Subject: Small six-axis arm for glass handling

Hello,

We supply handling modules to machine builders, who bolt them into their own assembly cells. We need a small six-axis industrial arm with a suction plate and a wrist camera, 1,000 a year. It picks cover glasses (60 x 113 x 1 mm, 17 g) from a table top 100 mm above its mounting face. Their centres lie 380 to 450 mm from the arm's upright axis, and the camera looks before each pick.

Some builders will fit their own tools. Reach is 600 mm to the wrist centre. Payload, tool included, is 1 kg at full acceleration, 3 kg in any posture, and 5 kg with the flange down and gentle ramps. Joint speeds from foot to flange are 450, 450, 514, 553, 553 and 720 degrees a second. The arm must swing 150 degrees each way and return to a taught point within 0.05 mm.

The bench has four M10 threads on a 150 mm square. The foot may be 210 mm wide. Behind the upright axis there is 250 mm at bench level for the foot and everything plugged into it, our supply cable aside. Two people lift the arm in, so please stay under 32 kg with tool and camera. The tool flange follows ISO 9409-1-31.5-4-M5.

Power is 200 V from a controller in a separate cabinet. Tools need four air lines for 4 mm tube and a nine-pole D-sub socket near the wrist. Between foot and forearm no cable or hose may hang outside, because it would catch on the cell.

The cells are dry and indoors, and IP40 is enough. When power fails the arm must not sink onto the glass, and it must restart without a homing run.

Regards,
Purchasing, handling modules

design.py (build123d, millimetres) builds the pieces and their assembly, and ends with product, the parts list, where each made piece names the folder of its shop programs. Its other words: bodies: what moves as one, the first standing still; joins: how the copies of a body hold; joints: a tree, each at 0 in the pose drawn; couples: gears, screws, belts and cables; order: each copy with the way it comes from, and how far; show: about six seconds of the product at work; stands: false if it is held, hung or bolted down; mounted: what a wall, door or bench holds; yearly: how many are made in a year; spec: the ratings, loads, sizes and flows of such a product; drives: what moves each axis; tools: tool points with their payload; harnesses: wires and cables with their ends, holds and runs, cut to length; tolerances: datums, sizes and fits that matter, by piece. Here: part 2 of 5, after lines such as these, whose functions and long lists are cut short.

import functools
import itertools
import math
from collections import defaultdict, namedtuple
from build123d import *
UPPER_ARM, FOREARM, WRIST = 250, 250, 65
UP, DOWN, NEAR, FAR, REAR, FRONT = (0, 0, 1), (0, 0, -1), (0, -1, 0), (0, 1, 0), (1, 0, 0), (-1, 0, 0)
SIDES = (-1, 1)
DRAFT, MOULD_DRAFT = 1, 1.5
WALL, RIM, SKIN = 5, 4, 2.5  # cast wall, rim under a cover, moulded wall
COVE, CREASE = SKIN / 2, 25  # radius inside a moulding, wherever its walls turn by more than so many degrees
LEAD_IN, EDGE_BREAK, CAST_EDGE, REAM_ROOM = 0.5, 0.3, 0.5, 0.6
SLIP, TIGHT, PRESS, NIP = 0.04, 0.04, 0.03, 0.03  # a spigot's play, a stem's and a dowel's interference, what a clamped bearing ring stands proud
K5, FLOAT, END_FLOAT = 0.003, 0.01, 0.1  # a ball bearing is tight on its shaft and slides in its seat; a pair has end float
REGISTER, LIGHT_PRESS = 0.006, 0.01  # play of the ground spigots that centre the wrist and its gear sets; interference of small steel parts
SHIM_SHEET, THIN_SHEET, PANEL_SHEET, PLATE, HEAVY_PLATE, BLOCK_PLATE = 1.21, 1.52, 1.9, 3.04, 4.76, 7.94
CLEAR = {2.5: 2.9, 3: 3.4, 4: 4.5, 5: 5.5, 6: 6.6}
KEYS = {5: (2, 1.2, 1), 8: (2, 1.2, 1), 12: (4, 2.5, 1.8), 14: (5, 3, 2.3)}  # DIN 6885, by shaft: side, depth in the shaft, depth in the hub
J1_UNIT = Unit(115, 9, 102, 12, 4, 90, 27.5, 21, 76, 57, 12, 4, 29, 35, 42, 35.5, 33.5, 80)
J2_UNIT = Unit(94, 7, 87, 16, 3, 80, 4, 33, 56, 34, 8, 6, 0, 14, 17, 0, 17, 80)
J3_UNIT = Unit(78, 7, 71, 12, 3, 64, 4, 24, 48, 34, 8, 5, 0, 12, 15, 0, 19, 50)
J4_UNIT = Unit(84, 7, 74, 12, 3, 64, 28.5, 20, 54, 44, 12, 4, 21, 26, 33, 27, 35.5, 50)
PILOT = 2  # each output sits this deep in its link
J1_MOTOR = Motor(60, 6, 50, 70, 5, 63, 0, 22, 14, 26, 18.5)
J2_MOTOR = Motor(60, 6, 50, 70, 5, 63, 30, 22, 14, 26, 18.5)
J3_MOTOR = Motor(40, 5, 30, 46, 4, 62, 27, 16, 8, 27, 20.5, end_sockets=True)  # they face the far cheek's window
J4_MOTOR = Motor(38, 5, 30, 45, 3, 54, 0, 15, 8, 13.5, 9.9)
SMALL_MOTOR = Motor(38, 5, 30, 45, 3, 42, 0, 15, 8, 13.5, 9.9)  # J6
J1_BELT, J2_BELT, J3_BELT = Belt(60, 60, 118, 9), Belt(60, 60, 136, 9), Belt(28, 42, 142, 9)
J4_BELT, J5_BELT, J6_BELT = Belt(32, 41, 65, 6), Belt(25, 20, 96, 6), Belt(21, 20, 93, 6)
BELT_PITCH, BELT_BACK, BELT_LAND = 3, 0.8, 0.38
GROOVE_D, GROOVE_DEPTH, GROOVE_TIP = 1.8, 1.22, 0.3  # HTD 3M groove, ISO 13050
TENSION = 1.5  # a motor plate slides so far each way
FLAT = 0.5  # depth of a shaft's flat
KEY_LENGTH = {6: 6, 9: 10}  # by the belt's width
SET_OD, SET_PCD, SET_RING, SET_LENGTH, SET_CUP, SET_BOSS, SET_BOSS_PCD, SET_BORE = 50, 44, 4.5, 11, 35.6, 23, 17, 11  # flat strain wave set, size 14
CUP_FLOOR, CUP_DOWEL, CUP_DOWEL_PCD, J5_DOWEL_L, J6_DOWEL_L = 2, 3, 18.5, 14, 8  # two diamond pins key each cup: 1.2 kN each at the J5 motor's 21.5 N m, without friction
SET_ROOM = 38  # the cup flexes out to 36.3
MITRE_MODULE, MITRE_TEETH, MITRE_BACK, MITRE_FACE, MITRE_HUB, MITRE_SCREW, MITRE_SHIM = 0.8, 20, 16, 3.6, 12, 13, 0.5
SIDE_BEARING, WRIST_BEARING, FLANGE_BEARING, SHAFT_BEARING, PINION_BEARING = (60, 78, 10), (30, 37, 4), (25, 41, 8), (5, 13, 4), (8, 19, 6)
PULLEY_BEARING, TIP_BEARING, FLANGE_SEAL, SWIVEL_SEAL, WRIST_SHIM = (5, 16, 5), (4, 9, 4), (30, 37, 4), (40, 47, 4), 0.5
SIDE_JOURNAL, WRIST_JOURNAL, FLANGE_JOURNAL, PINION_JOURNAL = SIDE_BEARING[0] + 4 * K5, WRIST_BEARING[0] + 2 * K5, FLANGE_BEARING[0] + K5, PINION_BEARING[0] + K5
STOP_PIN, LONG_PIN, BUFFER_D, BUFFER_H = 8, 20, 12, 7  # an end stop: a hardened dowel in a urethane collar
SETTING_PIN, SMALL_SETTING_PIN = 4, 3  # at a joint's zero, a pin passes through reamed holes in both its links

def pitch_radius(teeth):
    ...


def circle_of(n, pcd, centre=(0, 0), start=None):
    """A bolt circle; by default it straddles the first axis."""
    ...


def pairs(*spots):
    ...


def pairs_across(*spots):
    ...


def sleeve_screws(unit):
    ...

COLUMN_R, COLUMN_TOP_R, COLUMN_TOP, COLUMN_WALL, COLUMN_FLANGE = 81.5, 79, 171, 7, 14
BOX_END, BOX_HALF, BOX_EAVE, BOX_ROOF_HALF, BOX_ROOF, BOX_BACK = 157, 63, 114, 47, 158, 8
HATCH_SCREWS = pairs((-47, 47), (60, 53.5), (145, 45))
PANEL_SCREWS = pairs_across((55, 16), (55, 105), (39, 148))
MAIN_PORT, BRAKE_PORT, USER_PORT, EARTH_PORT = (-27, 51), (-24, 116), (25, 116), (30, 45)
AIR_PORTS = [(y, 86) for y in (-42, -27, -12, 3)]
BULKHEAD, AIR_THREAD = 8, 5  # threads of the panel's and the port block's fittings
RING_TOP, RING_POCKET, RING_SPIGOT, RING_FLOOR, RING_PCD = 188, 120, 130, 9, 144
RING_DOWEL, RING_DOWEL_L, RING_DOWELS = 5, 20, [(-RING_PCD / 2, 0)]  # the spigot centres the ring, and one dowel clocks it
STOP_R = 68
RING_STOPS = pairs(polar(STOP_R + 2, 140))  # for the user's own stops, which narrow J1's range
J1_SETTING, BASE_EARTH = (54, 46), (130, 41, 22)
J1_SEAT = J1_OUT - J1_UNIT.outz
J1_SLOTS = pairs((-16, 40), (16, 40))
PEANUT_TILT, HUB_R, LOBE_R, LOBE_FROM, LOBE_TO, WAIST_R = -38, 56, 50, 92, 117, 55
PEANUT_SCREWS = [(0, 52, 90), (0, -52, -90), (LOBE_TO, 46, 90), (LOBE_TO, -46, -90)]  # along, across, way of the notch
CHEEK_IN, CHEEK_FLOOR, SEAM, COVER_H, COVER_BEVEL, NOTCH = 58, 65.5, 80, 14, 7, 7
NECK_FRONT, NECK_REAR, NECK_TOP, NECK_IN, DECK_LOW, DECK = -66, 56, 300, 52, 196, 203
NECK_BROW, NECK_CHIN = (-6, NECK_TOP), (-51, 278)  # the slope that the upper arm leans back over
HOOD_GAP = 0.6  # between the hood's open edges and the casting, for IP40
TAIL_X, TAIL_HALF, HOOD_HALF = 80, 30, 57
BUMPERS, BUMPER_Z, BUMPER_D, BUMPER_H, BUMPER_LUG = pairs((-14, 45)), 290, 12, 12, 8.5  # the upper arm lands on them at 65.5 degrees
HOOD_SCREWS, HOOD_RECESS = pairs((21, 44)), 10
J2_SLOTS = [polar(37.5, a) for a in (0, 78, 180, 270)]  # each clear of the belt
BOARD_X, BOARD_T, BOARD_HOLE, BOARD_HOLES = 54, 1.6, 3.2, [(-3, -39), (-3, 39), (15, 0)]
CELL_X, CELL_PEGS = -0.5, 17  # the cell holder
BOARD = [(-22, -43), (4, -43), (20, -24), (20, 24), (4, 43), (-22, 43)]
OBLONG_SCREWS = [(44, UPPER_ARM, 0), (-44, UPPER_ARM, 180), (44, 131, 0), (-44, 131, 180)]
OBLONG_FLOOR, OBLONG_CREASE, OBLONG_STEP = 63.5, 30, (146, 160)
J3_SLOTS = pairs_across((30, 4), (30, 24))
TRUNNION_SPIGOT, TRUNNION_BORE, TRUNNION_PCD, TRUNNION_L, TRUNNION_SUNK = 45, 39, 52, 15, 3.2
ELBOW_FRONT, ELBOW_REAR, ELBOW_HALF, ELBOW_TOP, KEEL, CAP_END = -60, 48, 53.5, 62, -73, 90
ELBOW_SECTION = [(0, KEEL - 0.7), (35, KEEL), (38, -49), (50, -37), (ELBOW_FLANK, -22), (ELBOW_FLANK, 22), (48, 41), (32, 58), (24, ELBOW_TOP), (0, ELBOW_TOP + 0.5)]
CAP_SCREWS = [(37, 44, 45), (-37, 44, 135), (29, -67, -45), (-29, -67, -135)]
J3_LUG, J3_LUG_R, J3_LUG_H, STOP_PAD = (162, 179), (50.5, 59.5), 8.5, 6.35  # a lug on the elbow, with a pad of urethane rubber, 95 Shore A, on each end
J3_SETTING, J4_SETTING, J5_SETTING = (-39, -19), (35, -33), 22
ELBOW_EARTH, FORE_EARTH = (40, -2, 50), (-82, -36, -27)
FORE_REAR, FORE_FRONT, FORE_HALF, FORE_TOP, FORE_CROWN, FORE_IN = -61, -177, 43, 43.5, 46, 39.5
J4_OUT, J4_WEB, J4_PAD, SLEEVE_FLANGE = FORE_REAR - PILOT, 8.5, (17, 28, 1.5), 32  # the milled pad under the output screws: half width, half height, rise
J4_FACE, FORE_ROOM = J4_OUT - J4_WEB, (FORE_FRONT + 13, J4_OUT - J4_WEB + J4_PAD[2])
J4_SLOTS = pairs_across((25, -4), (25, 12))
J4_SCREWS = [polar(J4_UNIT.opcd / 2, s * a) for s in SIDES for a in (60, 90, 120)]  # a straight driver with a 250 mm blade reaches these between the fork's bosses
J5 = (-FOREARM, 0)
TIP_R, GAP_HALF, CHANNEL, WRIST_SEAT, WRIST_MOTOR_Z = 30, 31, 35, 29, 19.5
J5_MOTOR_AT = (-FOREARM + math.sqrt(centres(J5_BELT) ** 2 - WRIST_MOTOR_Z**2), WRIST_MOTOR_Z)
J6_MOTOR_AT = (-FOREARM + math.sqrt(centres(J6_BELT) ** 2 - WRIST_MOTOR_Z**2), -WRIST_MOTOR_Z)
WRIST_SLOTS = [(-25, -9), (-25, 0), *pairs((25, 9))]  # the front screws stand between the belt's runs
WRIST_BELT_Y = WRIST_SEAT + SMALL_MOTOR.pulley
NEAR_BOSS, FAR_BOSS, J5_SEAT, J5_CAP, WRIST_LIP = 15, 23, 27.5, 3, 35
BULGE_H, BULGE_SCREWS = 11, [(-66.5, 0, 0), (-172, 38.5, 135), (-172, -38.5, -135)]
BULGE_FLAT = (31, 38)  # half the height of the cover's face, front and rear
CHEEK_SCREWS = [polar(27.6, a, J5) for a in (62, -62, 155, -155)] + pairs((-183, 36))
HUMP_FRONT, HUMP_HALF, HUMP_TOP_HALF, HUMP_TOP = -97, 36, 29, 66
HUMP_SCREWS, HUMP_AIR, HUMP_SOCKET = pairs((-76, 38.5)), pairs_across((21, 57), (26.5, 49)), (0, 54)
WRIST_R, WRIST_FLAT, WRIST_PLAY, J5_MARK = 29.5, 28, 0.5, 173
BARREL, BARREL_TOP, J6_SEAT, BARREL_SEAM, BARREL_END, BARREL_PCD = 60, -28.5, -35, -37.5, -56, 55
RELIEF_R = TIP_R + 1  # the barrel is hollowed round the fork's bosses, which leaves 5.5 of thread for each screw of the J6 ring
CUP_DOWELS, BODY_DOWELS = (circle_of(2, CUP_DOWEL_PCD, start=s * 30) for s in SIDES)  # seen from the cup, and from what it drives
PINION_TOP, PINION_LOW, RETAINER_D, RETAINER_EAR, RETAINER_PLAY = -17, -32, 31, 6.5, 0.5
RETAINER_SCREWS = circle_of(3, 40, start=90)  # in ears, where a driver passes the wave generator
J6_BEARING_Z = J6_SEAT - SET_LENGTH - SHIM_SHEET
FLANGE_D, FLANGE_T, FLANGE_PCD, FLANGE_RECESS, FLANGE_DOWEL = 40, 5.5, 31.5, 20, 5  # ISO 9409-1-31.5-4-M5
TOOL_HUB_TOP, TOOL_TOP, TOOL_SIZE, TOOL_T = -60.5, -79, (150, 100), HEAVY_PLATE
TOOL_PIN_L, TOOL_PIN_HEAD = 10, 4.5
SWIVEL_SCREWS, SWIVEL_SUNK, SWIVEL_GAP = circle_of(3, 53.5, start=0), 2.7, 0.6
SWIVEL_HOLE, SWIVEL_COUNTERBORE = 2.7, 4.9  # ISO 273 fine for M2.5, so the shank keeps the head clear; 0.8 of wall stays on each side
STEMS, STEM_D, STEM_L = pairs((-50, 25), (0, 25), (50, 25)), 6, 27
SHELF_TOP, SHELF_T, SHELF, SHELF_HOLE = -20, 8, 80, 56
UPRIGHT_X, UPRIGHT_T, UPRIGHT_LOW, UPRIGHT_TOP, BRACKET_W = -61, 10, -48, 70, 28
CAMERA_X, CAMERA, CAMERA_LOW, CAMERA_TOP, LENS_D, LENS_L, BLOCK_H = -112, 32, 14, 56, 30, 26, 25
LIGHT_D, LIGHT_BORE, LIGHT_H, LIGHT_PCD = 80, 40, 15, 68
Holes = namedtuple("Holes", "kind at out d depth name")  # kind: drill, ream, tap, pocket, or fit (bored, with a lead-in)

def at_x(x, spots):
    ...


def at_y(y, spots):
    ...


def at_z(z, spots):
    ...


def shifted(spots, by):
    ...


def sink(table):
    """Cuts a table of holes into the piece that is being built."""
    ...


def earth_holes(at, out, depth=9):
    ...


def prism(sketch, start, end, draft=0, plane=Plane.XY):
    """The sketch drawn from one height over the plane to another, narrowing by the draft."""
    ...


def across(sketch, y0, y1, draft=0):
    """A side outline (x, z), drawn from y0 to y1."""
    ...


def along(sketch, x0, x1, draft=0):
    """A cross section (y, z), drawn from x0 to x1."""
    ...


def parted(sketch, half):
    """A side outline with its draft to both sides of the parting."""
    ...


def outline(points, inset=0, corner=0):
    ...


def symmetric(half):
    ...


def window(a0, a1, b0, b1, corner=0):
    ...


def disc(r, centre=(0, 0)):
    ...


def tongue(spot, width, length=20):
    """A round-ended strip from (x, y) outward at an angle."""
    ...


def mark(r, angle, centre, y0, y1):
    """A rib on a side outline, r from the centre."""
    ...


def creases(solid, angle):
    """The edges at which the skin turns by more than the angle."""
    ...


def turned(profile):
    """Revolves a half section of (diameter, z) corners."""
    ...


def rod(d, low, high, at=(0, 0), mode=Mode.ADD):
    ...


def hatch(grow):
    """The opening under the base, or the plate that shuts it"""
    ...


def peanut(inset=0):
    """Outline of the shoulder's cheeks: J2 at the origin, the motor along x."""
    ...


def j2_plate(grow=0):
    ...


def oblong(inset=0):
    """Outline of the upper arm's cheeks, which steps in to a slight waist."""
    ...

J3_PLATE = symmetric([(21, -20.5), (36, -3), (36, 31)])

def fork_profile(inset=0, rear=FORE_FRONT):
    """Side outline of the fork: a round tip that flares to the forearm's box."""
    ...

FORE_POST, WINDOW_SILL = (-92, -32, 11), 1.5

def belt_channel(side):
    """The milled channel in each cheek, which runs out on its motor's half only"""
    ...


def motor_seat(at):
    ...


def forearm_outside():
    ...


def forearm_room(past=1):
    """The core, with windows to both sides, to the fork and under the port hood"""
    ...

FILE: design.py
FOREARM_HOLES = [
    Holes("fit", at_y(-CHANNEL, [J5]), NEAR, SET_OD, CHANNEL - J5_SEAT, "circular spline seat"),
    Holes("pocket", at_y(-J5_SEAT, [J5]), NEAR, SET_ROOM + LEAD_IN, SET_LENGTH - SET_RING, "room for the flexspline"),
    Holes("fit", at_y(-NEAR_BOSS - 6, [J5]), NEAR, WRIST_BEARING[1] + FLOAT, 5, "bearing seat"),
    Holes("pocket", at_y(-NEAR_BOSS - 1, [J5]), NEAR, WRIST_LIP, 2, "bearing lip"),
    Holes("tap", at_y(-J5_SEAT, circle_of(6, SET_PCD, J5, 0)), NEAR, 3, 7, "circular spline"),
    Holes("fit", at_y(CHANNEL, [J5]), FAR, WRIST_BEARING[1] + FLOAT, CHANNEL - FAR_BOSS - 1, "bearing seat"),
    Holes("pocket", at_y(FAR_BOSS + 1, [J5]), FAR, WRIST_LIP, 2, "bearing lip"),
    *[Holes("tap", at_y(s * WRIST_SEAT, shifted([(x, -s * z) for x, z in WRIST_SLOTS], at)), (0, s, 0), 3, 8.5, "motor plate") for s, at in zip(SIDES, (J5_MOTOR_AT, J6_MOTOR_AT))],
    *[Holes("tap", at_y(s * FORE_HALF, BULGE_SCREWS), (0, s, 0), 3, 7, "cover") for s in SIDES],
    *[Holes("tap", at_y(s * FORE_HALF, CHEEK_SCREWS), (0, s, 0), 2.5, 6, "cheek plate") for s in SIDES],
    Holes("fit", [(FORE_REAR, 0, 0)], REAR, J4_UNIT.outd, PILOT, "output pilot"),
    Holes("pocket", [(J4_OUT, 0, 0)], REAR, SLEEVE_FLANGE + 0.5, SKIN, "sleeve's flange"),
    Holes("fit", [(J4_OUT - SKIN, 0, 0)], REAR, J4_UNIT.bore + 1, J4_WEB, "sleeve seat"),
    Holes("drill", at_x(J4_OUT, J4_SCREWS), REAR, J4_UNIT.om + 0.3, J4_WEB + 2, "output screws"),
    Holes("ream", at_x(FORE_REAR, [J4_SETTING]), REAR, SETTING_PIN, FORE_REAR - FORE_ROOM[1], "J4 setting pin"),
    Holes("ream", [(-FOREARM, CHANNEL, J5_SETTING)], FAR, SMALL_SETTING_PIN, CHANNEL - FAR_BOSS + 1.5, "J5 setting pin"),
    *earth_holes(FORE_EARTH, NEAR),
    Holes("tap", at_z(FORE_TOP, HUMP_SCREWS), UP, 3, 6, "port hood"),
    Holes("tap", at_y(-FORE_HALF, [FORE_POST[::2]]), NEAR, 4, FORE_HALF + FORE_POST[1] + 1, "clip post"),
]


def make_forearm():
    with BuildPart() as p:
        add(forearm_outside())
        add(forearm_room(), mode=Mode.SUBTRACT)
        for s, at in zip(SIDES, (J5_MOTOR_AT, J6_MOTOR_AT)):
            add(across(belt_channel(s), s * CHANNEL, s * SEAM), mode=Mode.SUBTRACT)
            add(across(motor_seat(at), s * WRIST_SEAT, s * SEAM), mode=Mode.SUBTRACT)
        sink(FOREARM_HOLES)
    return p.part


WRIST_NEAR, WRIST_FAR = -NEAR_BOSS + WRIST_PLAY, FAR_BOSS - WRIST_PLAY
BRACKET_Z = SHELF_TOP - SHELF_T / 2
BRACKET_SCREWS = pairs_across((8, BRACKET_Z))
GEAR_ROOM, GEAR_ROOM_END, CROSS_PCD = 18, -2, 24.5


@functools.cache
def wrist_casting(stock=0):
    with BuildSketch() as side:
        Circle(WRIST_R)
        add(window(-WRIST_FLAT, WRIST_FLAT - 8, BARREL_TOP - 1, 0))
    with BuildPart() as p:
        rod(BARREL, BARREL_SEAM, 0)
        add(parted(window(-BARREL, BARREL, BARREL_END, BARREL_TOP), BARREL), mode=Mode.INTERSECT)
        add(across(side.sketch, 0, WRIST_NEAR - stock, DRAFT))
        add(across(side.sketch, 0, WRIST_FAR + stock, DRAFT))
        add(mark(WRIST_R, J5_MARK, (0, 0), 0, WRIST_NEAR))  # it runs on to the parting
    return p.part


WRIST_HOLES = [
    Holes("fit", [(0, WRIST_FAR, 0)], FAR, GEAR_ROOM, WRIST_FAR - GEAR_ROOM_END, "gear room"),
    Holes("tap", at_y(WRIST_FAR, circle_of(4, CROSS_PCD)), FAR, 2.5, 6, "cross hub"),
    Holes("fit", [(0, WRIST_NEAR, 0)], NEAR, SET_BORE, GEAR_ROOM_END - WRIST_NEAR, "hub pilot"),
    Holes("tap", at_y(WRIST_NEAR, circle_of(6, SET_BOSS_PCD, start=0)), NEAR, 3, 8.5, "flexspline"),
    Holes("fit", [(0, 0, BARREL_SEAM)], DOWN, SET_OD, J6_SEAT - BARREL_SEAM, "circular spline pilot"),
    Holes("pocket", [(0, 0, J6_SEAT)], DOWN, RETAINER_D + RETAINER_PLAY, PINION_LOW - J6_SEAT, "retainer"),
    Holes("tap", at_z(PINION_LOW, RETAINER_SCREWS), DOWN, 2.5, 4.5, "retainer screws"),
    Holes("ream", [(-J5_SETTING, WRIST_FAR, 0)], FAR, SMALL_SETTING_PIN, 5, "J5 setting pin"),
    Holes("fit", [(0, 0, PINION_LOW)], DOWN, PINION_BEARING[1] + FLOAT, PINION_TOP + END_FLOAT - PINION_LOW, "pinion bearings"),
    Holes("pocket", [(0, 0, PINION_TOP)], DOWN, GEAR_ROOM - 0.4, -PINION_TOP - 3, "gear room"),
    Holes("tap", at_z(J6_SEAT, circle_of(6, SET_PCD, start=0)), DOWN, 3, 7.5, "circular spline"),
    Holes("tap", at_z(BARREL_SEAM, circle_of(6, BARREL_PCD)), DOWN, 2.5, 10, "housing"),
    Holes("tap", at_x(-WRIST_FLAT + 0.5, BRACKET_SCREWS), FRONT, 4, 9, "camera bracket"),
]
WRIST_DOWELS = Holes("ream", at_y(WRIST_NEAR, BODY_DOWELS), NEAR, CUP_DOWEL, 6, "hub dowels")


def wrist_side(y):
    """What is milled away beside the hub, for the fork's bosses."""
    return across(window(-WRIST_R - 12, WRIST_R + 12, BARREL_TOP - 0.8, WRIST_R + 5) + disc(RELIEF_R), y, math.copysign(BARREL / 2, y))


def bracket_seat():
    return along(window(-BARREL / 2, BARREL / 2, -RELIEF_R - 1, SHELF_TOP + 2), -BARREL / 2, -WRIST_FLAT + 0.5)


def retainer_ears(play=0):
    return [tongue((x, y, math.degrees(math.atan2(-y, -x))), RETAINER_EAR + play, RETAINER_EAR) for x, y in RETAINER_SCREWS]


def ear_pockets():
    return [prism(ear, BARREL_SEAM, PINION_LOW) for ear in retainer_ears(RETAINER_PLAY)]


def make_wrist_body():
    with BuildPart() as p:
        add(wrist_casting())
        add([wrist_side(WRIST_NEAR), wrist_side(WRIST_FAR), bracket_seat(), *ear_pockets()], mode=Mode.SUBTRACT)
        sink([*WRIST_HOLES, WRIST_DOWELS])
    return p.part


# ================================================================ moulded covers: rim on z = 0, drawn along +z
def cover_room(room, screws=(), height=0):
    """The hollow of a cover, less the walls round its screw notches, with its corners rounded"""
    with BuildPart() as p:
        add(room)
        for spot in screws:
            add(prism(tongue(spot, NOTCH + 2 * SKIN + height / 20), height, -1, MOULD_DRAFT), mode=Mode.SUBTRACT)
        fillet([edge for edge in creases(p.part, CREASE) if edge.center().Z > 0.01], COVE)
    return p.part


def shell_with_notches(outside, room, screws, height):
    """Hollows a cover, and sinks a notch with a screw hole at each of its edge screws."""
    add(outside)
    add(cover_room(room, screws, height), mode=Mode.SUBTRACT)
    for spot in screws:
        add(notch(spot, height), mode=Mode.SUBTRACT)
        rod(CLEAR[3], 0, SKIN, spot[:2], Mode.SUBTRACT)


def notch(spot, height):
    return prism(tongue(spot, NOTCH + height / 20), height + 1, SKIN, MOULD_DRAFT)


def bevelled_lid(shape, inset=0):
    """A short wall and a 45 degree bevel over a cheek's outline."""
    with BuildPart() as p:
        add(prism(shape(inset), 0, COVER_H - inset, MOULD_DRAFT))
        chamfer(p.faces().sort_by(Axis.Z)[-1].edges(), COVER_BEVEL - 0.6 * inset)
    return p.part


def shoulder_cover_form(inset=0):
    return bevelled_lid(peanut, inset)


def make_shoulder_cover():
    with BuildPart() as p:
        shell_with_notches(shoulder_cover_form(), shoulder_cover_form(SKIN), PEANUT_SCREWS, COVER_H)
    return p.part


def arm_cover_form(inset=0):
    with BuildPart() as p:
        add(bevelled_lid(oblong, inset))
        split(bisect_by=Plane((0, UPPER_ARM + OBLONG_CREASE, COVER_H), z_dir=(0, 1, 1.8)).offset(-inset), keep=Keep.BOTTOM)
    return p.part


def make_arm_cover():
    with BuildPart() as p:
        shell_with_notches(arm_cover_form(), arm_cover_form(SKIN), OBLONG_SCREWS, COVER_H)
    return p.part


def forearm_cover_form(inset=0):
    half, rear = FORE_TOP - 0.3, FORE_REAR - 0.5
    with BuildPart() as p:
        ends = [Plane.YZ.offset(x) * outline(symmetric([(half + 0.2, -5), (half, SKIN), (flat, BULGE_H)]), inset) for x, flat in zip((FORE_FRONT - 1, FORE_REAR), BULGE_FLAT)]
        loft(ends, ruled=True)
        add(across(outline([(FORE_FRONT, -5), (rear + 0.2, -5), (rear, SKIN), (rear - 4, BULGE_H), (FORE_FRONT + 12, BULGE_H), (FORE_FRONT + 0.2, SKIN)], inset), -SEAM, SEAM), mode=Mode.INTERSECT)
        split(bisect_by=Plane.XY)
    return p.part


def make_forearm_cover():
    with BuildPart() as p:
        shell_with_notches(forearm_cover_form(), forearm_cover_form(SKIN), BULGE_SCREWS, BULGE_H)
    return p.part


CAP_H = CAP_END - ELBOW_REAR


def elbow_cap_form(inset=0):
    knee = -61 if inset else -62  # inside, this crease stands clear of the screw notches
    with BuildPart() as p:
        add(prism(outline(symmetric(ELBOW_SECTION[1:-1]), inset), 0, CAP_H + 1, MOULD_DRAFT))
        add(along(outline([(-90, -5), (85, -5), (ELBOW_TOP, 13), (20, CAP_H), (-25, CAP_H), (knee, 26), (KEEL, 10), (-90, 0)], inset), -SEAM, SEAM), mode=Mode.INTERSECT)
        add(across(outline(symmetric([(86, -5), (36, CAP_H + 3)]), inset), -SEAM, SEAM), mode=Mode.INTERSECT)
    return p.part


def make_elbow_cap():
    with BuildPart() as p:
        shell_with_notches(elbow_cap_form(), elbow_cap_form(SKIN), CAP_SCREWS, CAP_H)
    return p.part


HOOD_LOW = DECK + HOOD_GAP
HOOD_H = NECK_TOP + SKIN - HOOD_LOW
HOOD_SIDES = shifted([(NECK_CHIN[0], DECK), (NECK_REAR + 1.5, DECK), (NECK_REAR, NECK_TOP - 14), (33.5, NECK_TOP), NECK_BROW, NECK_CHIN], (0, -HOOD_LOW))


def shoulder_hood_form(inset=0):
    with BuildPart() as p:
        add(prism(outline([(NECK_CHIN[0], -HOOD_HALF), (NECK_REAR + 4, -HOOD_HALF), (TAIL_X + 1, -TAIL_HALF), (TAIL_X + 1, TAIL_HALF), (NECK_REAR + 4, HOOD_HALF), (NECK_CHIN[0], HOOD_HALF)], inset), 0, HOOD_H + 1, DRAFT))
        add(across(outline([(NECK_CHIN[0] - 1, -5), (90, -5), (90, HOOD_H - 52), (NECK_REAR + 3, HOOD_H - 15), (35, HOOD_H), *shifted([NECK_BROW, NECK_CHIN], (-1, SKIN - HOOD_LOW))], inset), -SEAM, SEAM), mode=Mode.INTERSECT)
    return p.part


def hood_recesses():
    return [prism(disc(HOOD_RECESS / 2, spot), HOOD_H, HOOD_H - SKIN, MOULD_DRAFT) for spot in HOOD_SCREWS]


def make_shoulder_hood():
    with BuildPart() as p:
        add(shoulder_hood_form())
        add(cover_room(shoulder_hood_form(SKIN)), mode=Mode.SUBTRACT)
        add(across(outline(HOOD_SIDES), -SEAM, SEAM), mode=Mode.SUBTRACT)  # the casting forms the sides
        add([prism(disc(HOOD_RECESS / 2 + SKIN, spot), HOOD_H - 1, HOOD_H - 2 * SKIN, MOULD_DRAFT) for spot in HOOD_SCREWS])
        add(hood_recesses(), mode=Mode.SUBTRACT)
        sink([Holes("drill", at_z(HOOD_H - SKIN, HOOD_SCREWS), UP, CLEAR[3], SKIN, "screws"), Holes("drill", at_z(HOOD_H, BUMPERS), UP, BUMPER_D + 1, 2 * BUMPER_H, "bumpers")])
    return p.part


HUMP_H, PORT_DRAFT = HUMP_TOP - FORE_TOP, 0.01  # the port face leans 1 in 100
PORT_WALL = Pos(HUMP_FRONT, 0, 0) * Rot(0, math.degrees(math.atan(PORT_DRAFT)), 0)
DSUB_9, DSUB_15 = 25, 33.3  # IEC 60807-3 screw spacing
DSUB_REAR, DSUB_CUT = 1.3, 1.6  # the rear body (19.3 and 27.6 x 10.8) and its cut-out, beyond the nose


def dsub_shell(screws, grow=0):
    half = screws / 2 - 3.8
    return outline([(-half + 1.4, -4.1), (half - 1.4, -4.1), (half, 4.1), (-half, 4.1)], -grow, 2 + grow)


def port_arch(inset=0):
    with BuildSketch() as s:
        add(outline(symmetric([(HUMP_HALF + 1, -4), (HUMP_TOP_HALF, HUMP_H)]), inset))
        fillet(s.vertices().group_by(Axis.Y)[-1], 11 - inset)
    return s.sketch


def port_hood_form(inset=0):
    with BuildSketch() as side:
        add(outline([(HUMP_FRONT - 4 * PORT_DRAFT, -4), (FORE_REAR - 0.3, -4), (FORE_REAR - 1.5, HUMP_H + 0.5), (HUMP_FRONT + (HUMP_H + 0.5) * PORT_DRAFT, HUMP_H + 0.5)], inset))
        fillet(side.vertices().group_by(Axis.Y)[-1].sort_by(Axis.X)[-1], 15 - inset)
    with BuildPart() as p:
        add(along(port_arch(inset), HUMP_FRONT - 1, FORE_REAR))
        add(across(side.sketch, -SEAM, SEAM), mode=Mode.INTERSECT)
        split(bisect_by=Plane.XY)
        if not inset:
            for x, y in HUMP_SCREWS:
                add(prism(tongue((x, y, -math.copysign(90, y)), 8.5, 4), 0, SKIN, MOULD_DRAFT))
    return p.part


HUMP_NOTCHES = [(x, y, math.copysign(90, y)) for x, y in HUMP_SCREWS]
PORT_SPOTS, (PORT_SOCKET,) = shifted(HUMP_AIR, (0, -FORE_TOP)), shifted([HUMP_SOCKET], (0, -FORE_TOP))
PORT_JACKS = circle_of(2, DSUB_9, PORT_SOCKET, 0)


def port_hood_openings():
    """The fittings pass clear through the wall, and seat on the port block behind it."""
    cuts = [disc(4.1, spot) for spot in PORT_SPOTS] + [disc(1.6, spot) for spot in PORT_JACKS] + [Pos(*PORT_SOCKET) * dsub_shell(DSUB_9, DSUB_CUT)]
    return [along(cut, HUMP_FRONT, HUMP_FRONT + SKIN + PORT_DRAFT * HUMP_H) for cut in cuts]


def make_port_hood():
    with BuildPart() as p:
        shell_with_notches(port_hood_form(), port_hood_form(SKIN), HUMP_NOTCHES, HUMP_H)
        add(port_hood_openings(), mode=Mode.SUBTRACT)
    return p.part


# ================================================================ turned pieces: half sections of (diameter, z) corners
def broken(profile, edge=0.3):
    """The section with a chamfer on each outside corner."""
    points = [Vector(d / 2, z) for d, z in profile]
    turn = sum(a.cross(b).Z for a, b in zip(points, points[1:] + points[:1]))
    out = []
    for a, b, c in zip(points[-1:] + points, points, points[1:] + points[:1]):
        size = min(edge, 0.4 * (b - a).length, 0.4 * (c - b).length)
        square = abs((b - a).dot(c - b)) < 1e-9
        out += [b + (a - b).normalized() * size, b + (c - b).normalized() * size] if b.X and square and size > 0.05 and (b - a).cross(c - b).Z * turn > 0 else [b]
    return [(round(2 * v.X, 3), round(v.Y, 3)) for v in out]


def stepped(outside, inside=(), edge=0.3):
    """A section from steps z, diameter, z, diameter, ... z, both running the same way."""
    corners = lambda steps: [(steps[k], steps[k + end]) for k in range(1, len(steps), 2) for end in SIDES]
    return broken(corners(outside) + corners(inside or (outside[0], 0, outside[-1]))[::-1], edge)


def lathe_piece(section, holes=(), flats=(), grooves=(), keyway=None):
    with BuildPart() as p:
        turned([c for k, c in enumerate(section) if c[0] or section[k - 1][0] or section[(k + 1) % len(section)][0]])
        sink(holes)
        for d, low, high in flats:
            shaft_flat(d, low, high)
        for groove in grooves:
            ring_groove(*groove)
        if keyway:
            shaft_keyway(*keyway)
    return p.part


def ring_groove(root, top, length, outward=3):
    add(prism(disc(root / 2 + outward) - disc(root / 2), top - length, top), mode=Mode.SUBTRACT)


def shaft_flat(d, low, high, mode=Mode.SUBTRACT):
    add(prism(window(d / 2 - FLAT, d / 2 + 0.2, -d / 2, d / 2), low, high), mode=mode)


def key_seat(d, belt, middle, end):
    """Shaft, inner end and open end of the keyway under a pulley."""
    return d, middle - math.copysign(KEY_LENGTH[belt.width] - KEYS[d][0], end - middle) / 2, end


def shaft_keyway(d, start, end):
    side, depth, _ = KEYS[d]
    add(along(tongue((0, start, math.copysign(90, end - start)), side, abs(end - start)), d / 2 - depth, d / 2), mode=Mode.SUBTRACT)


def hub_keyway(d, width):
    side, _, depth = KEYS[d]
    add(prism(window(0, d / 2 + depth, -side / 2, side / 2), -width, width), mode=Mode.SUBTRACT)

def hub_screw(d):
    """Thread and length of a keyed pulley's two set screws."""
    return (4, 8) if d > 8 else (3, 3)


RING_LOW = J1_SEAT - RING_FLOOR
BASE_RING = stepped((RING_LOW, RING_SPIGOT - 3 * SLIP, COLUMN_TOP, 2 * COLUMN_TOP_R, RING_TOP), (RING_LOW, J1_UNIT.body, J1_SEAT, RING_POCKET, RING_TOP), 1)
BASE_RING_HOLES = [
    Holes("pocket", at_z(RING_TOP, circle_of(8, RING_PCD)), UP, 9.5, 5.5, "screw heads"),
    Holes("drill", at_z(RING_TOP - 5.5, circle_of(8, RING_PCD)), UP, CLEAR[5], 12, "ring screws"),
    Holes("tap", at_z(J1_SEAT, circle_of(J1_UNIT.n, J1_UNIT.pcd)), UP, J1_UNIT.m, RING_FLOOR + 1, "reducer"),
    Holes("ream", [(STOP_R, 0, RING_TOP)], UP, STOP_PIN - PRESS, LONG_PIN - BUFFER_H, "stop pin"),
    Holes("ream", at_z(RING_TOP, [J1_SETTING]), UP, SETTING_PIN, 6, "J1 setting pin"),
    Holes("ream", at_z(RING_TOP, RING_DOWELS), UP, RING_DOWEL, RING_TOP - COLUMN_TOP, "dowels"),
    Holes("tap", at_z(RING_TOP, RING_STOPS), UP, 6, 10, "range stops"),
]


def make_base_ring():
    return lathe_piece(BASE_RING, BASE_RING_HOLES)


TRUNNION = stepped((-4, TRUNNION_SPIGOT - SLIP, 0, SIDE_JOURNAL, TRUNNION_L - 2, SIDE_BEARING[0] + 8, TRUNNION_L), (-4, TRUNNION_BORE, TRUNNION_L), 0.8)
TRUNNION_HOLES = [Holes(kind, at_z(TRUNNION_L, circle_of(6, TRUNNION_PCD, start=0)), UP, d, depth, name) for kind, d, depth, name in (("pocket", 5.9, TRUNNION_SUNK, "screw heads"), ("drill", CLEAR[3], TRUNNION_L, "screws"))]
LINER_BORE = 33
TRUNNION_LINER = stepped((-9, TRUNNION_BORE + 2 * TIGHT, TRUNNION_L, TRUNNION_SPIGOT, TRUNNION_L + 2), (-9, LINER_BORE, TRUNNION_L + 2), 1.2)  # the harness slides on it


def make_trunnion():
    return lathe_piece(TRUNNION, TRUNNION_HOLES)


def make_trunnion_liner():
    return lathe_piece(TRUNNION_LINER)


# A sleeve lines each hollow reducer's spinning bore for the harness. J4's is pressed into the forearm, its flange shut in by the reducer's output
SLEEVE_LINING, SLEEVE_GAP, J1_SLEEVE_L, J4_SLEEVE_L = 4, 0.6, 76, 66
J1_SLEEVE = stepped((-J1_SLEEVE_L, J1_UNIT.bore - 2 * SLEEVE_GAP, -6, J1_UNIT.bore + 0.9, 0, J1_UNIT.bore + 14.5, SKIN), (-J1_SLEEVE_L, J1_UNIT.bore - SLEEVE_LINING, SKIN), 0.5)
J4_SLEEVE = stepped((-J4_SLEEVE_L, J4_UNIT.bore - 2 * SLEEVE_GAP, 0, SLEEVE_FLANGE, SKIN, J4_UNIT.bore + 1 + 2 * TIGHT, J4_WEB + 1), (-J4_SLEEVE_L, J4_UNIT.bore - SLEEVE_LINING, J4_WEB + 1), 0.5)
J1_SLEEVE_HOLES = [Holes("drill", at_z(SKIN, sleeve_screws(J1_UNIT)), UP, CLEAR[2.5], SKIN, "screws")]


def make_j1_sleeve():
    return lathe_piece(J1_SLEEVE, J1_SLEEVE_HOLES)


def make_j4_sleeve():
    return lathe_piece(J4_SLEEVE)


Pulley = namedtuple("Pulley", "teeth width bore holes keyed", defaults=[False])  # driven pulleys, centred on the belt
HUB_SCREWS = (REAR, FAR)  # one set screw over the key, one square to it


def tip_diameter(teeth):
    return round(2 * (pitch_radius(teeth) - BELT_LAND), 2)


def groove_centres(teeth):
    return circle_of(teeth, tip_diameter(teeth) - 2 * GROOVE_DEPTH + GROOVE_D, start=0)


def hollow_pulley(belt, unit):
    half = belt.width / 2 + 1
    return Pulley(belt.driven, 2 * half, (-half, unit.bore, half - 3, unit.ind, half), [Holes("drill", at_z(half - 3, circle_of(6, unit.ipcd)), UP, CLEAR[3], 2 * half - 3, "screws")])


def shaft_pulley(belt, bore):
    half, tip, m = belt.width / 2 + 0.5, tip_diameter(belt.driven) / 2, hub_screw(bore)[0]
    thread = min(tip, bore / 2 + 10)
    ways_in = [Holes("drill", [tuple(Vector(out) * tip)], out, CLEAR[m], tip - thread, "way to the set screw") for out in HUB_SCREWS if thread < tip]
    taps = [Holes("tap", [tuple(Vector(out) * thread)], out, m, thread - bore / 2 + 1, "set screw") for out in HUB_SCREWS]
    return Pulley(belt.driven, 2 * half, (-half, bore, half), ways_in + taps, keyed=True)


J1_PULLEY, J4_PULLEY = hollow_pulley(J1_BELT, J1_UNIT), hollow_pulley(J4_BELT, J4_UNIT)
J2_PULLEY, J3_PULLEY, WRIST_PULLEY = shaft_pulley(J2_BELT, J2_UNIT.shaft), shaft_pulley(J3_BELT, J3_UNIT.shaft), shaft_pulley(J5_BELT, SHAFT_BEARING[0])


def toothed(teeth):
    """A pulley's outline: round grooves that run out in a radius at each tip."""
    with BuildSketch() as s:
        Circle(tip_diameter(teeth) / 2)
        with PolarLocations(groove_centres(teeth)[0][0], teeth):
            Circle(GROOVE_D / 2, mode=Mode.SUBTRACT)
        fillet(s.vertices(), GROOVE_TIP)
    return s.sketch


def driven_pulley(pulley):
    with BuildPart() as p:
        turned(stepped((-pulley.width / 2, tip_diameter(pulley.teeth) + 2, pulley.width / 2), pulley.bore))
        add(prism(toothed(pulley.teeth), -pulley.width, pulley.width), mode=Mode.INTERSECT)
        sink(pulley.holes)
        if pulley.keyed:
            hub_keyway(pulley.bore[1], pulley.width)
    return p.part


def make_j1_pulley():
    return driven_pulley(J1_PULLEY)


def make_j2_pulley():
    return driven_pulley(J2_PULLEY)


def make_j3_pulley():
    return driven_pulley(J3_PULLEY)


def make_j4_pulley():
    return driven_pulley(J4_PULLEY)


def make_wrist_pulley():
    return driven_pulley(WRIST_PULLEY)


# J5 train: z = 0 on the circular spline's outer face, z inward
J5_FACE = J5_SEAT + SET_RING
J5_HUB_END, J5_TIP, SPINDLE = J5_FACE + WRIST_NEAR, SET_LENGTH - 1.5, SHAFT_BEARING[0]
J5_HUB_BORE, BEARING_WINDOW, J5_CAP_WINDOW = 7.6, 11, 13
JOURNAL, WHEEL_SEAT, GENERATOR_SEAT, TIP_JOURNAL = SPINDLE + K5, SPINDLE - SLIP / 2, SPINDLE + 2 * LIGHT_PRESS, TIP_BEARING[0] - REGISTER  # a wave generator sits H7/r6, since only its grip takes the thrust
CUP_SPIGOT, CROSS_SPIGOT, RING_REGISTER = SET_BORE - REGISTER, GEAR_ROOM - REGISTER, SET_OD - REGISTER
SHAFT_SEAT, PULLEY_SEAT, TIP_SEAT = SHAFT_BEARING[1] + FLOAT, PULLEY_BEARING[1] + FLOAT, TIP_BEARING[1] + FLOAT
GENERATOR = (3, 8)  # the wave generator's hub, from and to
J5_HUB = stepped((J5_TIP, CUP_SPIGOT, SET_LENGTH, WRIST_BEARING[0] + 2, SET_LENGTH + 1, WRIST_JOURNAL, J5_HUB_END, CUP_SPIGOT, J5_HUB_END + 2.5), (J5_TIP, TIP_SEAT, J5_TIP + TIP_BEARING[2], J5_HUB_BORE, J5_HUB_END + 2.5))
J5_HUB_HOLES = [Holes("drill", at_z(SET_LENGTH, circle_of(6, SET_BOSS_PCD, start=0)), DOWN, CLEAR[3], J5_HUB_END - SET_LENGTH, "screws")]
J5_HUB_DOWELS = Holes("ream", at_z(SET_LENGTH, CUP_DOWELS), DOWN, CUP_DOWEL - 2 * LIGHT_PRESS, J5_HUB_END - SET_LENGTH, "dowels")
J5_CAP_LIP = -J5_CAP + 0.8
J5_CAP_END = J5_CAP_LIP + PULLEY_BEARING[2]
GENERATOR_SHIM = GENERATOR[0] - J5_CAP_END
J5_BEARING_CAP = stepped((-J5_CAP, RING_REGISTER, 0, 19, J5_CAP_END), (-J5_CAP, J5_CAP_WINDOW, J5_CAP_LIP, PULLEY_BEARING[1] + SLIP / 2, J5_CAP_END))
J5_BEARING_CAP_HOLES = [Holes("drill", at_z(0, circle_of(6, SET_PCD, start=0)), UP, CLEAR[3], J5_CAP, "screws")]
J5_TAIL = J5_FACE - WRIST_BELT_Y - WRIST_PULLEY.width / 2
J5_SHAFT = stepped((J5_TAIL, WHEEL_SEAT, J5_TAIL + WRIST_PULLEY.width, JOURNAL, GENERATOR[0], GENERATOR_SEAT, GENERATOR[1], TIP_JOURNAL, J5_TIP + TIP_BEARING[2]))
J5_SHAFT_FLATS, J5_KEYWAY = [(SPINDLE, *GENERATOR)], key_seat(SPINDLE, J5_BELT, J5_FACE - WRIST_BELT_Y, J5_TAIL)


def make_j5_hub():
    return lathe_piece(J5_HUB, [*J5_HUB_HOLES, J5_HUB_DOWELS])


def make_j5_bearing_cap():
    return lathe_piece(J5_BEARING_CAP, J5_BEARING_CAP_HOLES)


def make_j5_shaft():
    return lathe_piece(J5_SHAFT, flats=J5_SHAFT_FLATS, keyway=J5_KEYWAY)


# J6 cross shaft: z outward from the wrist centre along J5
CROSS_IN, CROSS_OUT, CROSS_END = MITRE_BACK + MITRE_SHIM, FAR_BOSS + 7, WRIST_BELT_Y + WRIST_PULLEY.width / 2
CROSS_NOSE = CHANNEL - 0.5  # the nose holds the larger bearing close to the belt
CROSS_BEARINGS = (CROSS_IN, CROSS_NOSE - PULLEY_BEARING[2])
CROSS_HUB = stepped(
    (CROSS_IN, CROSS_SPIGOT, WRIST_FAR, WRIST_JOURNAL, CROSS_OUT - 2 + WRIST_SHIM, WRIST_BEARING[0] + 2, CROSS_OUT, 19.4, CROSS_NOSE),
    (CROSS_IN, SHAFT_SEAT, CROSS_IN + SHAFT_BEARING[2], BEARING_WINDOW, CROSS_BEARINGS[1] - END_FLOAT, PULLEY_SEAT, CROSS_NOSE),
)
CROSS_HUB_HOLES = [Holes("drill", at_z(CROSS_OUT, circle_of(4, CROSS_PCD)), UP, CLEAR[2.5], CROSS_OUT - WRIST_FAR, "screws")]
CROSS_SHAFT = stepped((6.5, WHEEL_SEAT, CROSS_IN, JOURNAL, CROSS_IN + SHAFT_BEARING[2], 7, CROSS_BEARINGS[1], JOURNAL, CROSS_NOSE, WHEEL_SEAT, CROSS_END))
CROSS_SHAFT_FLATS, CROSS_KEYWAY = [(SPINDLE, 6.5, MITRE_BACK)], key_seat(SPINDLE, J6_BELT, WRIST_BELT_Y, CROSS_END)


def make_cross_hub():
    return lathe_piece(CROSS_HUB, CROSS_HUB_HOLES)


def make_cross_shaft():
    return lathe_piece(CROSS_SHAFT, flats=CROSS_SHAFT_FLATS, keyway=CROSS_KEYWAY)


# J6 train, in the wrist's frame
PINION_BEARINGS = (PINION_TOP - PINION_BEARING[2], PINION_LOW)
PINION_SHAFT = stepped((J6_SEAT - GENERATOR[1], GENERATOR_SEAT, J6_SEAT - GENERATOR[0], PINION_JOURNAL, PINION_LOW + PINION_BEARING[2], 10, PINION_BEARINGS[0], PINION_JOURNAL, -MITRE_BACK, WHEEL_SEAT, -6.5))
PINION_SHAFT_FLATS = [(SPINDLE, J6_SEAT - GENERATOR[1], J6_SEAT - GENERATOR[0]), (SPINDLE, -MITRE_BACK, -6.5)]
J6_LIP, FLANGE_BACK = J6_BEARING_Z - FLANGE_BEARING[2], -WRIST + FLANGE_T
J6_NOSE = FLANGE_BACK + 0.2
J6_HOUSING = stepped((J6_NOSE, SWIVEL_SEAL[1] - SLIP, BARREL_END, BARREL, BARREL_SEAM), (J6_NOSE, FLANGE_SEAL[1], J6_LIP, FLANGE_BEARING[1] + FLOAT, J6_SEAT - SET_RING - 4, SET_OD, BARREL_SEAM))
J6_HOUSING_HOLES = [Holes("drill", at_z(BARREL_END, circle_of(6, BARREL_PCD)), DOWN, CLEAR[2.5], BARREL_SEAM - BARREL_END, "screws"), Holes("tap", at_z(BARREL_END, SWIVEL_SCREWS), DOWN, 2.5, 7, "swivel collar")]
J6_SPACER = stepped((J6_BEARING_Z - NIP, FLANGE_BEARING[1] - 2 * SLIP, J6_SEAT - SET_RING), (J6_BEARING_Z - NIP, SET_ROOM, J6_SEAT - SET_RING), 0.2)  # faced to suit its housing
J6_SPACER_HOLES = [Holes("pocket", at_z(J6_SEAT - SET_RING, circle_of(6, SET_PCD, start=0)), UP, 8, 3.5, "notches for the screw heads")]
TOOL_FLANGE = stepped((-WRIST, FLANGE_D - SLIP / 2, FLANGE_BACK, FLANGE_JOURNAL, J6_BEARING_Z - NIP, CUP_SPIGOT, J6_BEARING_Z + 3), (-WRIST, FLANGE_RECESS, -WRIST + 6, 0, J6_BEARING_Z + 3))
TOOL_FLANGE_HOLES = [
    Holes("tap", at_z(J6_BEARING_Z, circle_of(6, SET_BOSS_PCD, start=0)), UP, 3, 6, "flexspline"),
    Holes("ream", at_z(J6_BEARING_Z, BODY_DOWELS), UP, CUP_DOWEL - 2 * LIGHT_PRESS, 5, "flexspline dowels"),
    Holes("tap", at_z(-WRIST, circle_of(4, FLANGE_PCD)), DOWN, 5, FLANGE_T + 1, "tool screws"),
    Holes("ream", [(FLANGE_PCD / 2, 0, -WRIST)], DOWN, FLANGE_DOWEL, FLANGE_T + 1, "tool dowel"),
]


def make_pinion_shaft():
    return lathe_piece(PINION_SHAFT, flats=PINION_SHAFT_FLATS)


def make_j6_housing():
    return lathe_piece(J6_HOUSING, J6_HOUSING_HOLES)


def make_j6_spacer():
    return lathe_piece(J6_SPACER, J6_SPACER_HOLES)


def collar_section(stock=0):
    """The bearing's abutment and the seal's land. Its length is ground to suit, so that the inner ring stands proud by the nip"""
    low, high = FLANGE_BACK - stock, J6_LIP + stock
    return stepped((low, FLANGE_SEAL[0], high), (low, FLANGE_BEARING[0] + SLIP, high), 0.2 + stock)


def make_flange_collar():
    return lathe_piece(collar_section())


def make_tool_flange():
    return lathe_piece(TOOL_FLANGE, TOOL_FLANGE_HOLES)


# The hub turns in a collar that is centred on the wrist's nose and screwed to it, so no hose crosses J6. Between two springless lip seals lies the vacuum chamber.
# Under vacuum each lip bears with 0.13 N a mm, and both drag 0.2 N m
SWIVEL_LOW = TOOL_TOP + SWIVEL_GAP
SWIVEL_LAND = (SWIVEL_LOW + SWIVEL_SEAL[2], -WRIST - SWIVEL_SEAL[2])
VACUUM_Z, VACUUM_BORE, PORT_FACE, SWIVEL_CHAMBER = sum(SWIVEL_LAND) / 2, 6, BARREL / 2 - 0.5, 43
FACE_SEAL, FACE_CORD, GLAND_WIDTH, GLAND_DEPTH = 10, 2.5, 3.2, 1.9
TOOL_HUB = stepped((TOOL_TOP, SWIVEL_SEAL[0], -WRIST, FLANGE_RECESS - SLIP, TOOL_HUB_TOP), edge=0.6)
TOOL_HUB_HOLES = [
    Holes("drill", at_z(-WRIST, circle_of(4, FLANGE_PCD)), UP, CLEAR[5], -WRIST - TOOL_TOP, "screws"),
    Holes("ream", [(FLANGE_PCD / 2, 0, -WRIST)], UP, FLANGE_DOWEL - PRESS, TOOL_PIN_L - TOOL_PIN_HEAD, "dowel"),
    Holes("drill", [(0, 0, TOOL_TOP)], DOWN, VACUUM_BORE, 10.5, "vacuum bore"),
    Holes("drill", [(0, SWIVEL_SEAL[0] / 2, VACUUM_Z)], FAR, 4.2, SWIVEL_SEAL[0] / 2 - 1, "vacuum passage"),
]
SWIVEL_COLLAR = stepped((SWIVEL_LOW, BARREL, BARREL_END), (SWIVEL_LOW, SWIVEL_SEAL[1], SWIVEL_LAND[0], SWIVEL_CHAMBER, SWIVEL_LAND[1], SWIVEL_SEAL[1], BARREL_END))
SWIVEL_COLLAR_HOLES = [
    Holes("pocket", at_z(BARREL_END, circle_of(6, BARREL_PCD)), UP, 21, BARREL_END - TOOL_HUB_TOP, "gaps between the feet"),
    Holes("pocket", at_z(SWIVEL_LOW, SWIVEL_SCREWS), DOWN, SWIVEL_COUNTERBORE, SWIVEL_SUNK, "screw heads"),
    Holes("drill", at_z(SWIVEL_LOW, SWIVEL_SCREWS), DOWN, SWIVEL_HOLE, BARREL_END - SWIVEL_LOW, "screws"),
    Holes("pocket", [(0, BARREL / 2, VACUUM_Z)], FAR, 11.5, BARREL / 2 - PORT_FACE, "port face"),
    Holes("tap", [(0, PORT_FACE, VACUUM_Z)], FAR, AIR_THREAD, 5, "port"),
    Holes("drill", [(0, PORT_FACE, VACUUM_Z)], FAR, 3, PORT_FACE - SWIVEL_SEAL[0] / 2, "port"),
]


def make_tool_hub():
    with BuildPart() as p:
        add(lathe_piece(TOOL_HUB, TOOL_HUB_HOLES))
        ring_groove(FACE_SEAL, TOOL_TOP + GLAND_DEPTH, GLAND_DEPTH, GLAND_WIDTH)
    return p.part


def make_swivel_collar():
    return lathe_piece(SWIVEL_COLLAR, SWIVEL_COLLAR_HOLES)


STEM_SPIGOT, STEM_BARB, STEM_NECK, NECK_L, STEM_BORE = 5, 4, 3.2, 1.1, 2
SUCTION_STEM = stepped((-STEM_L - 2.5, STEM_BARB, -STEM_L, STEM_D, 0, STEM_SPIGOT + TIGHT, TOOL_T - 1), (-STEM_L - 2.5, STEM_BORE, TOOL_T - 1), 0.2)
STEM_GROOVES = [(STEM_NECK, -STEM_L, NECK_L)]  # the cup snaps in here


def make_suction_stem():
    return lathe_piece(SUCTION_STEM, grooves=STEM_GROOVES)


# ================================================================ sheet pieces: underside on z = 0
def flat_piece(shape, thickness, openings=(), holes=()):
    with BuildPart() as p:
        with BuildSketch():
            add(shape)
            for opening in openings:
                add(opening, mode=Mode.SUBTRACT)
        extrude(amount=thickness)
        sink(holes)
    return p.part


def slot(spot, m, angle):
    with BuildSketch() as s:
        with Locations(spot):
            SlotCenterToCenter(2 * TENSION, CLEAR[m], rotation=angle)
    return s.sketch


def motor_taps(motor, thickness):
    return Holes("tap", at_z(thickness, circle_of(4, motor.pcd)), UP, motor.m, thickness, "motor")


def motor_plate(shape, thickness, motor, slots, m, angle, holes):
    """Carries a motor, and slides in its slots to tighten the belt"""
    return flat_piece(shape, thickness, [disc(motor.pilot / 2 + 0.15), *[slot(s, m, angle) for s in slots]], holes)


J1_POST = (-42, -41)
J1_PLATE_HOLES = [motor_taps(J1_MOTOR, HEAVY_PLATE), Holes("tap", at_z(HEAVY_PLATE, [J1_POST]), UP, 4, HEAVY_PLATE, "tie post")]
J2_PLATE_HOLES, J3_PLATE_HOLES, SMALL_PLATE_HOLES = [motor_taps(J2_MOTOR, HEAVY_PLATE)], [motor_taps(J3_MOTOR, HEAVY_PLATE)], [motor_taps(SMALL_MOTOR, PLATE)]


def make_j1_motor_plate():
    return motor_plate(window(-49, 33, -47.5, 47.5, 5), HEAVY_PLATE, J1_MOTOR, J1_SLOTS, 5, 0, J1_PLATE_HOLES)


def make_j2_motor_plate():
    return motor_plate(j2_plate(), HEAVY_PLATE, J2_MOTOR, J2_SLOTS, 4, PEANUT_TILT, J2_PLATE_HOLES)


def make_j3_motor_plate():
    return motor_plate(outline(J3_PLATE, corner=5), HEAVY_PLATE, J3_MOTOR, J3_SLOTS, 4, 90, J3_PLATE_HOLES)


def make_j4_motor_plate():
    return motor_plate(outline(symmetric([(20, -20), (30, -9), (30, 20)]), corner=3), PLATE, J4_MOTOR, J4_SLOTS, 3, 90, SMALL_PLATE_HOLES)


def make_wrist_motor_plate():
    with BuildSketch() as s:
        Rectangle(40, 38.6)
        Rectangle(61, 27)
        fillet(s.vertices(), 2.5)
    return motor_plate(s.sketch, PLATE, SMALL_MOTOR, WRIST_SLOTS, 3, 0, SMALL_PLATE_HOLES)


def make_bottom_plate():
    return flat_piece(hatch(8.5), THIN_SHEET, [disc(CLEAR[4] / 2, s) for s in HATCH_SCREWS])


MAIN_THREAD = 32
PANEL_SOCKETS = ((BRAKE_PORT, DSUB_15), (USER_PORT, DSUB_9))
PANEL_HOLES = [
    Holes("tap", at_z(PANEL_SHEET, [s for at, screws in PANEL_SOCKETS for s in circle_of(2, screws, at, 0)]), UP, 3, PANEL_SHEET, "D-sub posts"),
    Holes("tap", at_z(PANEL_SHEET, [EARTH_PORT]), UP, 4, PANEL_SHEET, "earth stud"),
]


def make_connector_panel():
    openings = [disc(MAIN_THREAD / 2 + 0.2, MAIN_PORT), *[disc(CLEAR[4] / 2, s) for s in PANEL_SCREWS], *[disc(BULKHEAD / 2 + 0.2, s) for s in AIR_PORTS]]
    openings += [Pos(*at) * dsub_shell(screws, DSUB_CUT) for at, screws in PANEL_SOCKETS]
    return flat_piece(outline(symmetric([(BOX_HALF, 3), (BOX_HALF, BOX_EAVE), (BOX_ROOF_HALF, BOX_ROOF)]), 1.5, 3), PANEL_SHEET, openings, PANEL_HOLES)


PORT_BLOCK_HOLES = [Holes("tap", at_z(BLOCK_PLATE, spots), UP, m, BLOCK_PLATE, name) for spots, m, name in ((PORT_SPOTS, AIR_THREAD, "air ports"), (PORT_JACKS, 3, "D-sub posts"))]


def make_port_block():
    """Takes a fitting and an elbow at each air port, and the D-sub's two posts, which hold it in the hood"""
    return flat_piece(port_arch(SKIN + 0.4) & window(-HUMP_HALF, HUMP_HALF, 0.4, HUMP_H), BLOCK_PLATE, [Pos(*PORT_SOCKET) * dsub_shell(DSUB_9, DSUB_CUT)], PORT_BLOCK_HOLES)


def make_cheek_plate():
    return flat_piece(fork_profile(0, FORE_FRONT - 0.3), THIN_SHEET, [disc(CLEAR[2.5] / 2, s) for s in CHEEK_SCREWS])


def make_j6_clamp_washer():
    return flat_piece(disc(14.5), SHIM_SHEET, [disc(SET_BORE / 2 + 0.1), *[disc(CLEAR[3] / 2, s) for s in circle_of(6, SET_BOSS_PCD, start=0) + BODY_DOWELS]])


def make_stop_pad():
    width, height = J3_LUG_R[1] - J3_LUG_R[0], J3_LUG_H - 0.5
    return flat_piece(window(-width / 2, width / 2, -height / 2, height / 2, 0.5), STOP_PAD)


def make_pinion_retainer():
    with BuildSketch() as s:
        Circle(RETAINER_D / 2)
        add(retainer_ears())
    return flat_piece(s.sketch, SHIM_SHEET, [disc(PINION_BEARING[1] / 2 - 1.3), *[disc(CLEAR[2.5] / 2, s) for s in RETAINER_SCREWS]])


def tool_outline():
    return window(-TOOL_SIZE[0] / 2, TOOL_SIZE[0] / 2, -TOOL_SIZE[1] / 2, TOOL_SIZE[1] / 2, 1)


def make_suction_lid():
    return flat_piece(tool_outline(), SHIM_SHEET, [disc(VACUUM_BORE / 2), *[disc(CLEAR[5] / 2, s) for s in circle_of(4, FLANGE_PCD)]])


VACUUM_WAYS, WAY_WIDTH, WAY_DEPTH = [((STEMS[0][0], 0), (STEMS[-1][0], 0)), *zip(STEMS[::2], STEMS[1::2])], 6.35, 1
SUCTION_PLATE_HOLES = [Holes("ream", at_z(TOOL_T - WAY_DEPTH, STEMS), UP, STEM_SPIGOT, TOOL_T - WAY_DEPTH, "stems")]


def suction_plate_blank():
    return flat_piece(tool_outline(), TOOL_T, [disc(CLEAR[5] / 2, s) for s in circle_of(4, FLANGE_PCD)])


def make_suction_plate():
    with BuildPart() as p:
        add(suction_plate_blank())
        with BuildSketch(Plane.XY.offset(TOOL_T)):
            for a, b in VACUUM_WAYS:
                SlotCenterPoint(((a[0] + b[0]) / 2, (a[1] + b[1]) / 2), b, WAY_WIDTH)
        extrude(amount=-WAY_DEPTH, mode=Mode.SUBTRACT)
        sink(SUCTION_PLATE_HOLES)
    return p.part


def make_battery_board():
    return flat_piece(outline(BOARD), BOARD_T, [disc(BOARD_HOLE / 2, s) for s in BOARD_HOLES + pairs((CELL_X, CELL_PEGS / 2))])


# ================================================================ camera bracket: blocks between two corners, in the wrist's frame
UPRIGHT_FRONT, CAMERA_BACK, SHELF_LOW = UPRIGHT_X - UPRIGHT_T, CAMERA_X + CAMERA / 2, SHELF_TOP - SHELF_T
SHELF_SCREWS, BLOCK_SCREWS, LIGHT_SCREWS = pairs_across((28, BRACKET_Z)), pairs_across((10, CAMERA_TOP - BLOCK_H / 2)), circle_of(2, LIGHT_PCD, (CAMERA_X, 0), 45)
BRACKET_ARM = ((UPRIGHT_X, -BRACKET_W / 2, SHELF_LOW), (-WRIST_FLAT + 0.5, BRACKET_W / 2, SHELF_TOP))
BRACKET_ARM_HOLES = [Holes("drill", at_x(UPRIGHT_X, BRACKET_SCREWS), FRONT, CLEAR[4], BRACKET_ARM[1][0] - UPRIGHT_X, "screws")]
BRACKET_UPRIGHT = ((UPRIGHT_FRONT, -SHELF / 2, UPRIGHT_LOW), (UPRIGHT_X, SHELF / 2, UPRIGHT_TOP))
CLIP_SCREW = (UPRIGHT_X - UPRIGHT_T / 2, SHELF / 2, -6)
BRACKET_UPRIGHT_HOLES = [
    Holes("tap", [CLIP_SCREW], FAR, 2.5, 8, "cable clip"),
    Holes("pocket", at_x(UPRIGHT_FRONT, BRACKET_SCREWS), FRONT, 8, 5, "screw heads"),
    Holes("drill", at_x(UPRIGHT_FRONT, BRACKET_SCREWS + SHELF_SCREWS), FRONT, CLEAR[4], UPRIGHT_T, "arm and shelf screws"),
    Holes("drill", at_x(UPRIGHT_FRONT, BLOCK_SCREWS), FRONT, CLEAR[3], UPRIGHT_T, "camera screws"),
]
LIGHT_SHELF = ((UPRIGHT_FRONT - SHELF, -SHELF / 2, SHELF_LOW), (UPRIGHT_FRONT, SHELF / 2, SHELF_TOP))
LIGHT_SHELF_HOLES = [
    Holes("pocket", [(CAMERA_X, 0, SHELF_TOP)], UP, SHELF_HOLE, SHELF_T + 0.5, "window"),
    Holes("pocket", at_z(SHELF_TOP, LIGHT_SCREWS), UP, 6, 3, "screw heads"),
    Holes("drill", at_z(SHELF_TOP, LIGHT_SCREWS), UP, CLEAR[3], SHELF_T, "light screws"),
    Holes("tap", at_x(UPRIGHT_FRONT, SHELF_SCREWS), REAR, 4, 11.5, "upright"),
]
CAMERA_BLOCK = ((CAMERA_BACK, -CAMERA / 2, CAMERA_TOP - BLOCK_H), (UPRIGHT_FRONT, CAMERA / 2, CAMERA_TOP))
CAMERA_BLOCK_HOLES = [Holes("drill", at_x(UPRIGHT_FRONT, BLOCK_SCREWS), REAR, CLEAR[3], UPRIGHT_FRONT - CAMERA_BACK, "screws")]


def block(corners, holes=()):
    low, high = corners
    with BuildPart() as p:
        with Locations(low):
            Box(*(b - a for a, b in zip(low, high)), align=Align.MIN)
        sink(holes)
    return p.part


def make_bracket_arm():
    return block(BRACKET_ARM, BRACKET_ARM_HOLES)


def make_bracket_upright():
    return block(BRACKET_UPRIGHT, BRACKET_UPRIGHT_HOLES)


def make_light_shelf():
    return block(LIGHT_SHELF, LIGHT_SHELF_HOLES)


def make_camera_block():
    return block(CAMERA_BLOCK, CAMERA_BLOCK_HOLES)


# ================================================================ bought parts
def output_taps(u):
    return [Holes("tap", at_z(u.outz, circle_of(u.on, u.opcd)), UP, u.om, 2 * u.om + 1, "output")]
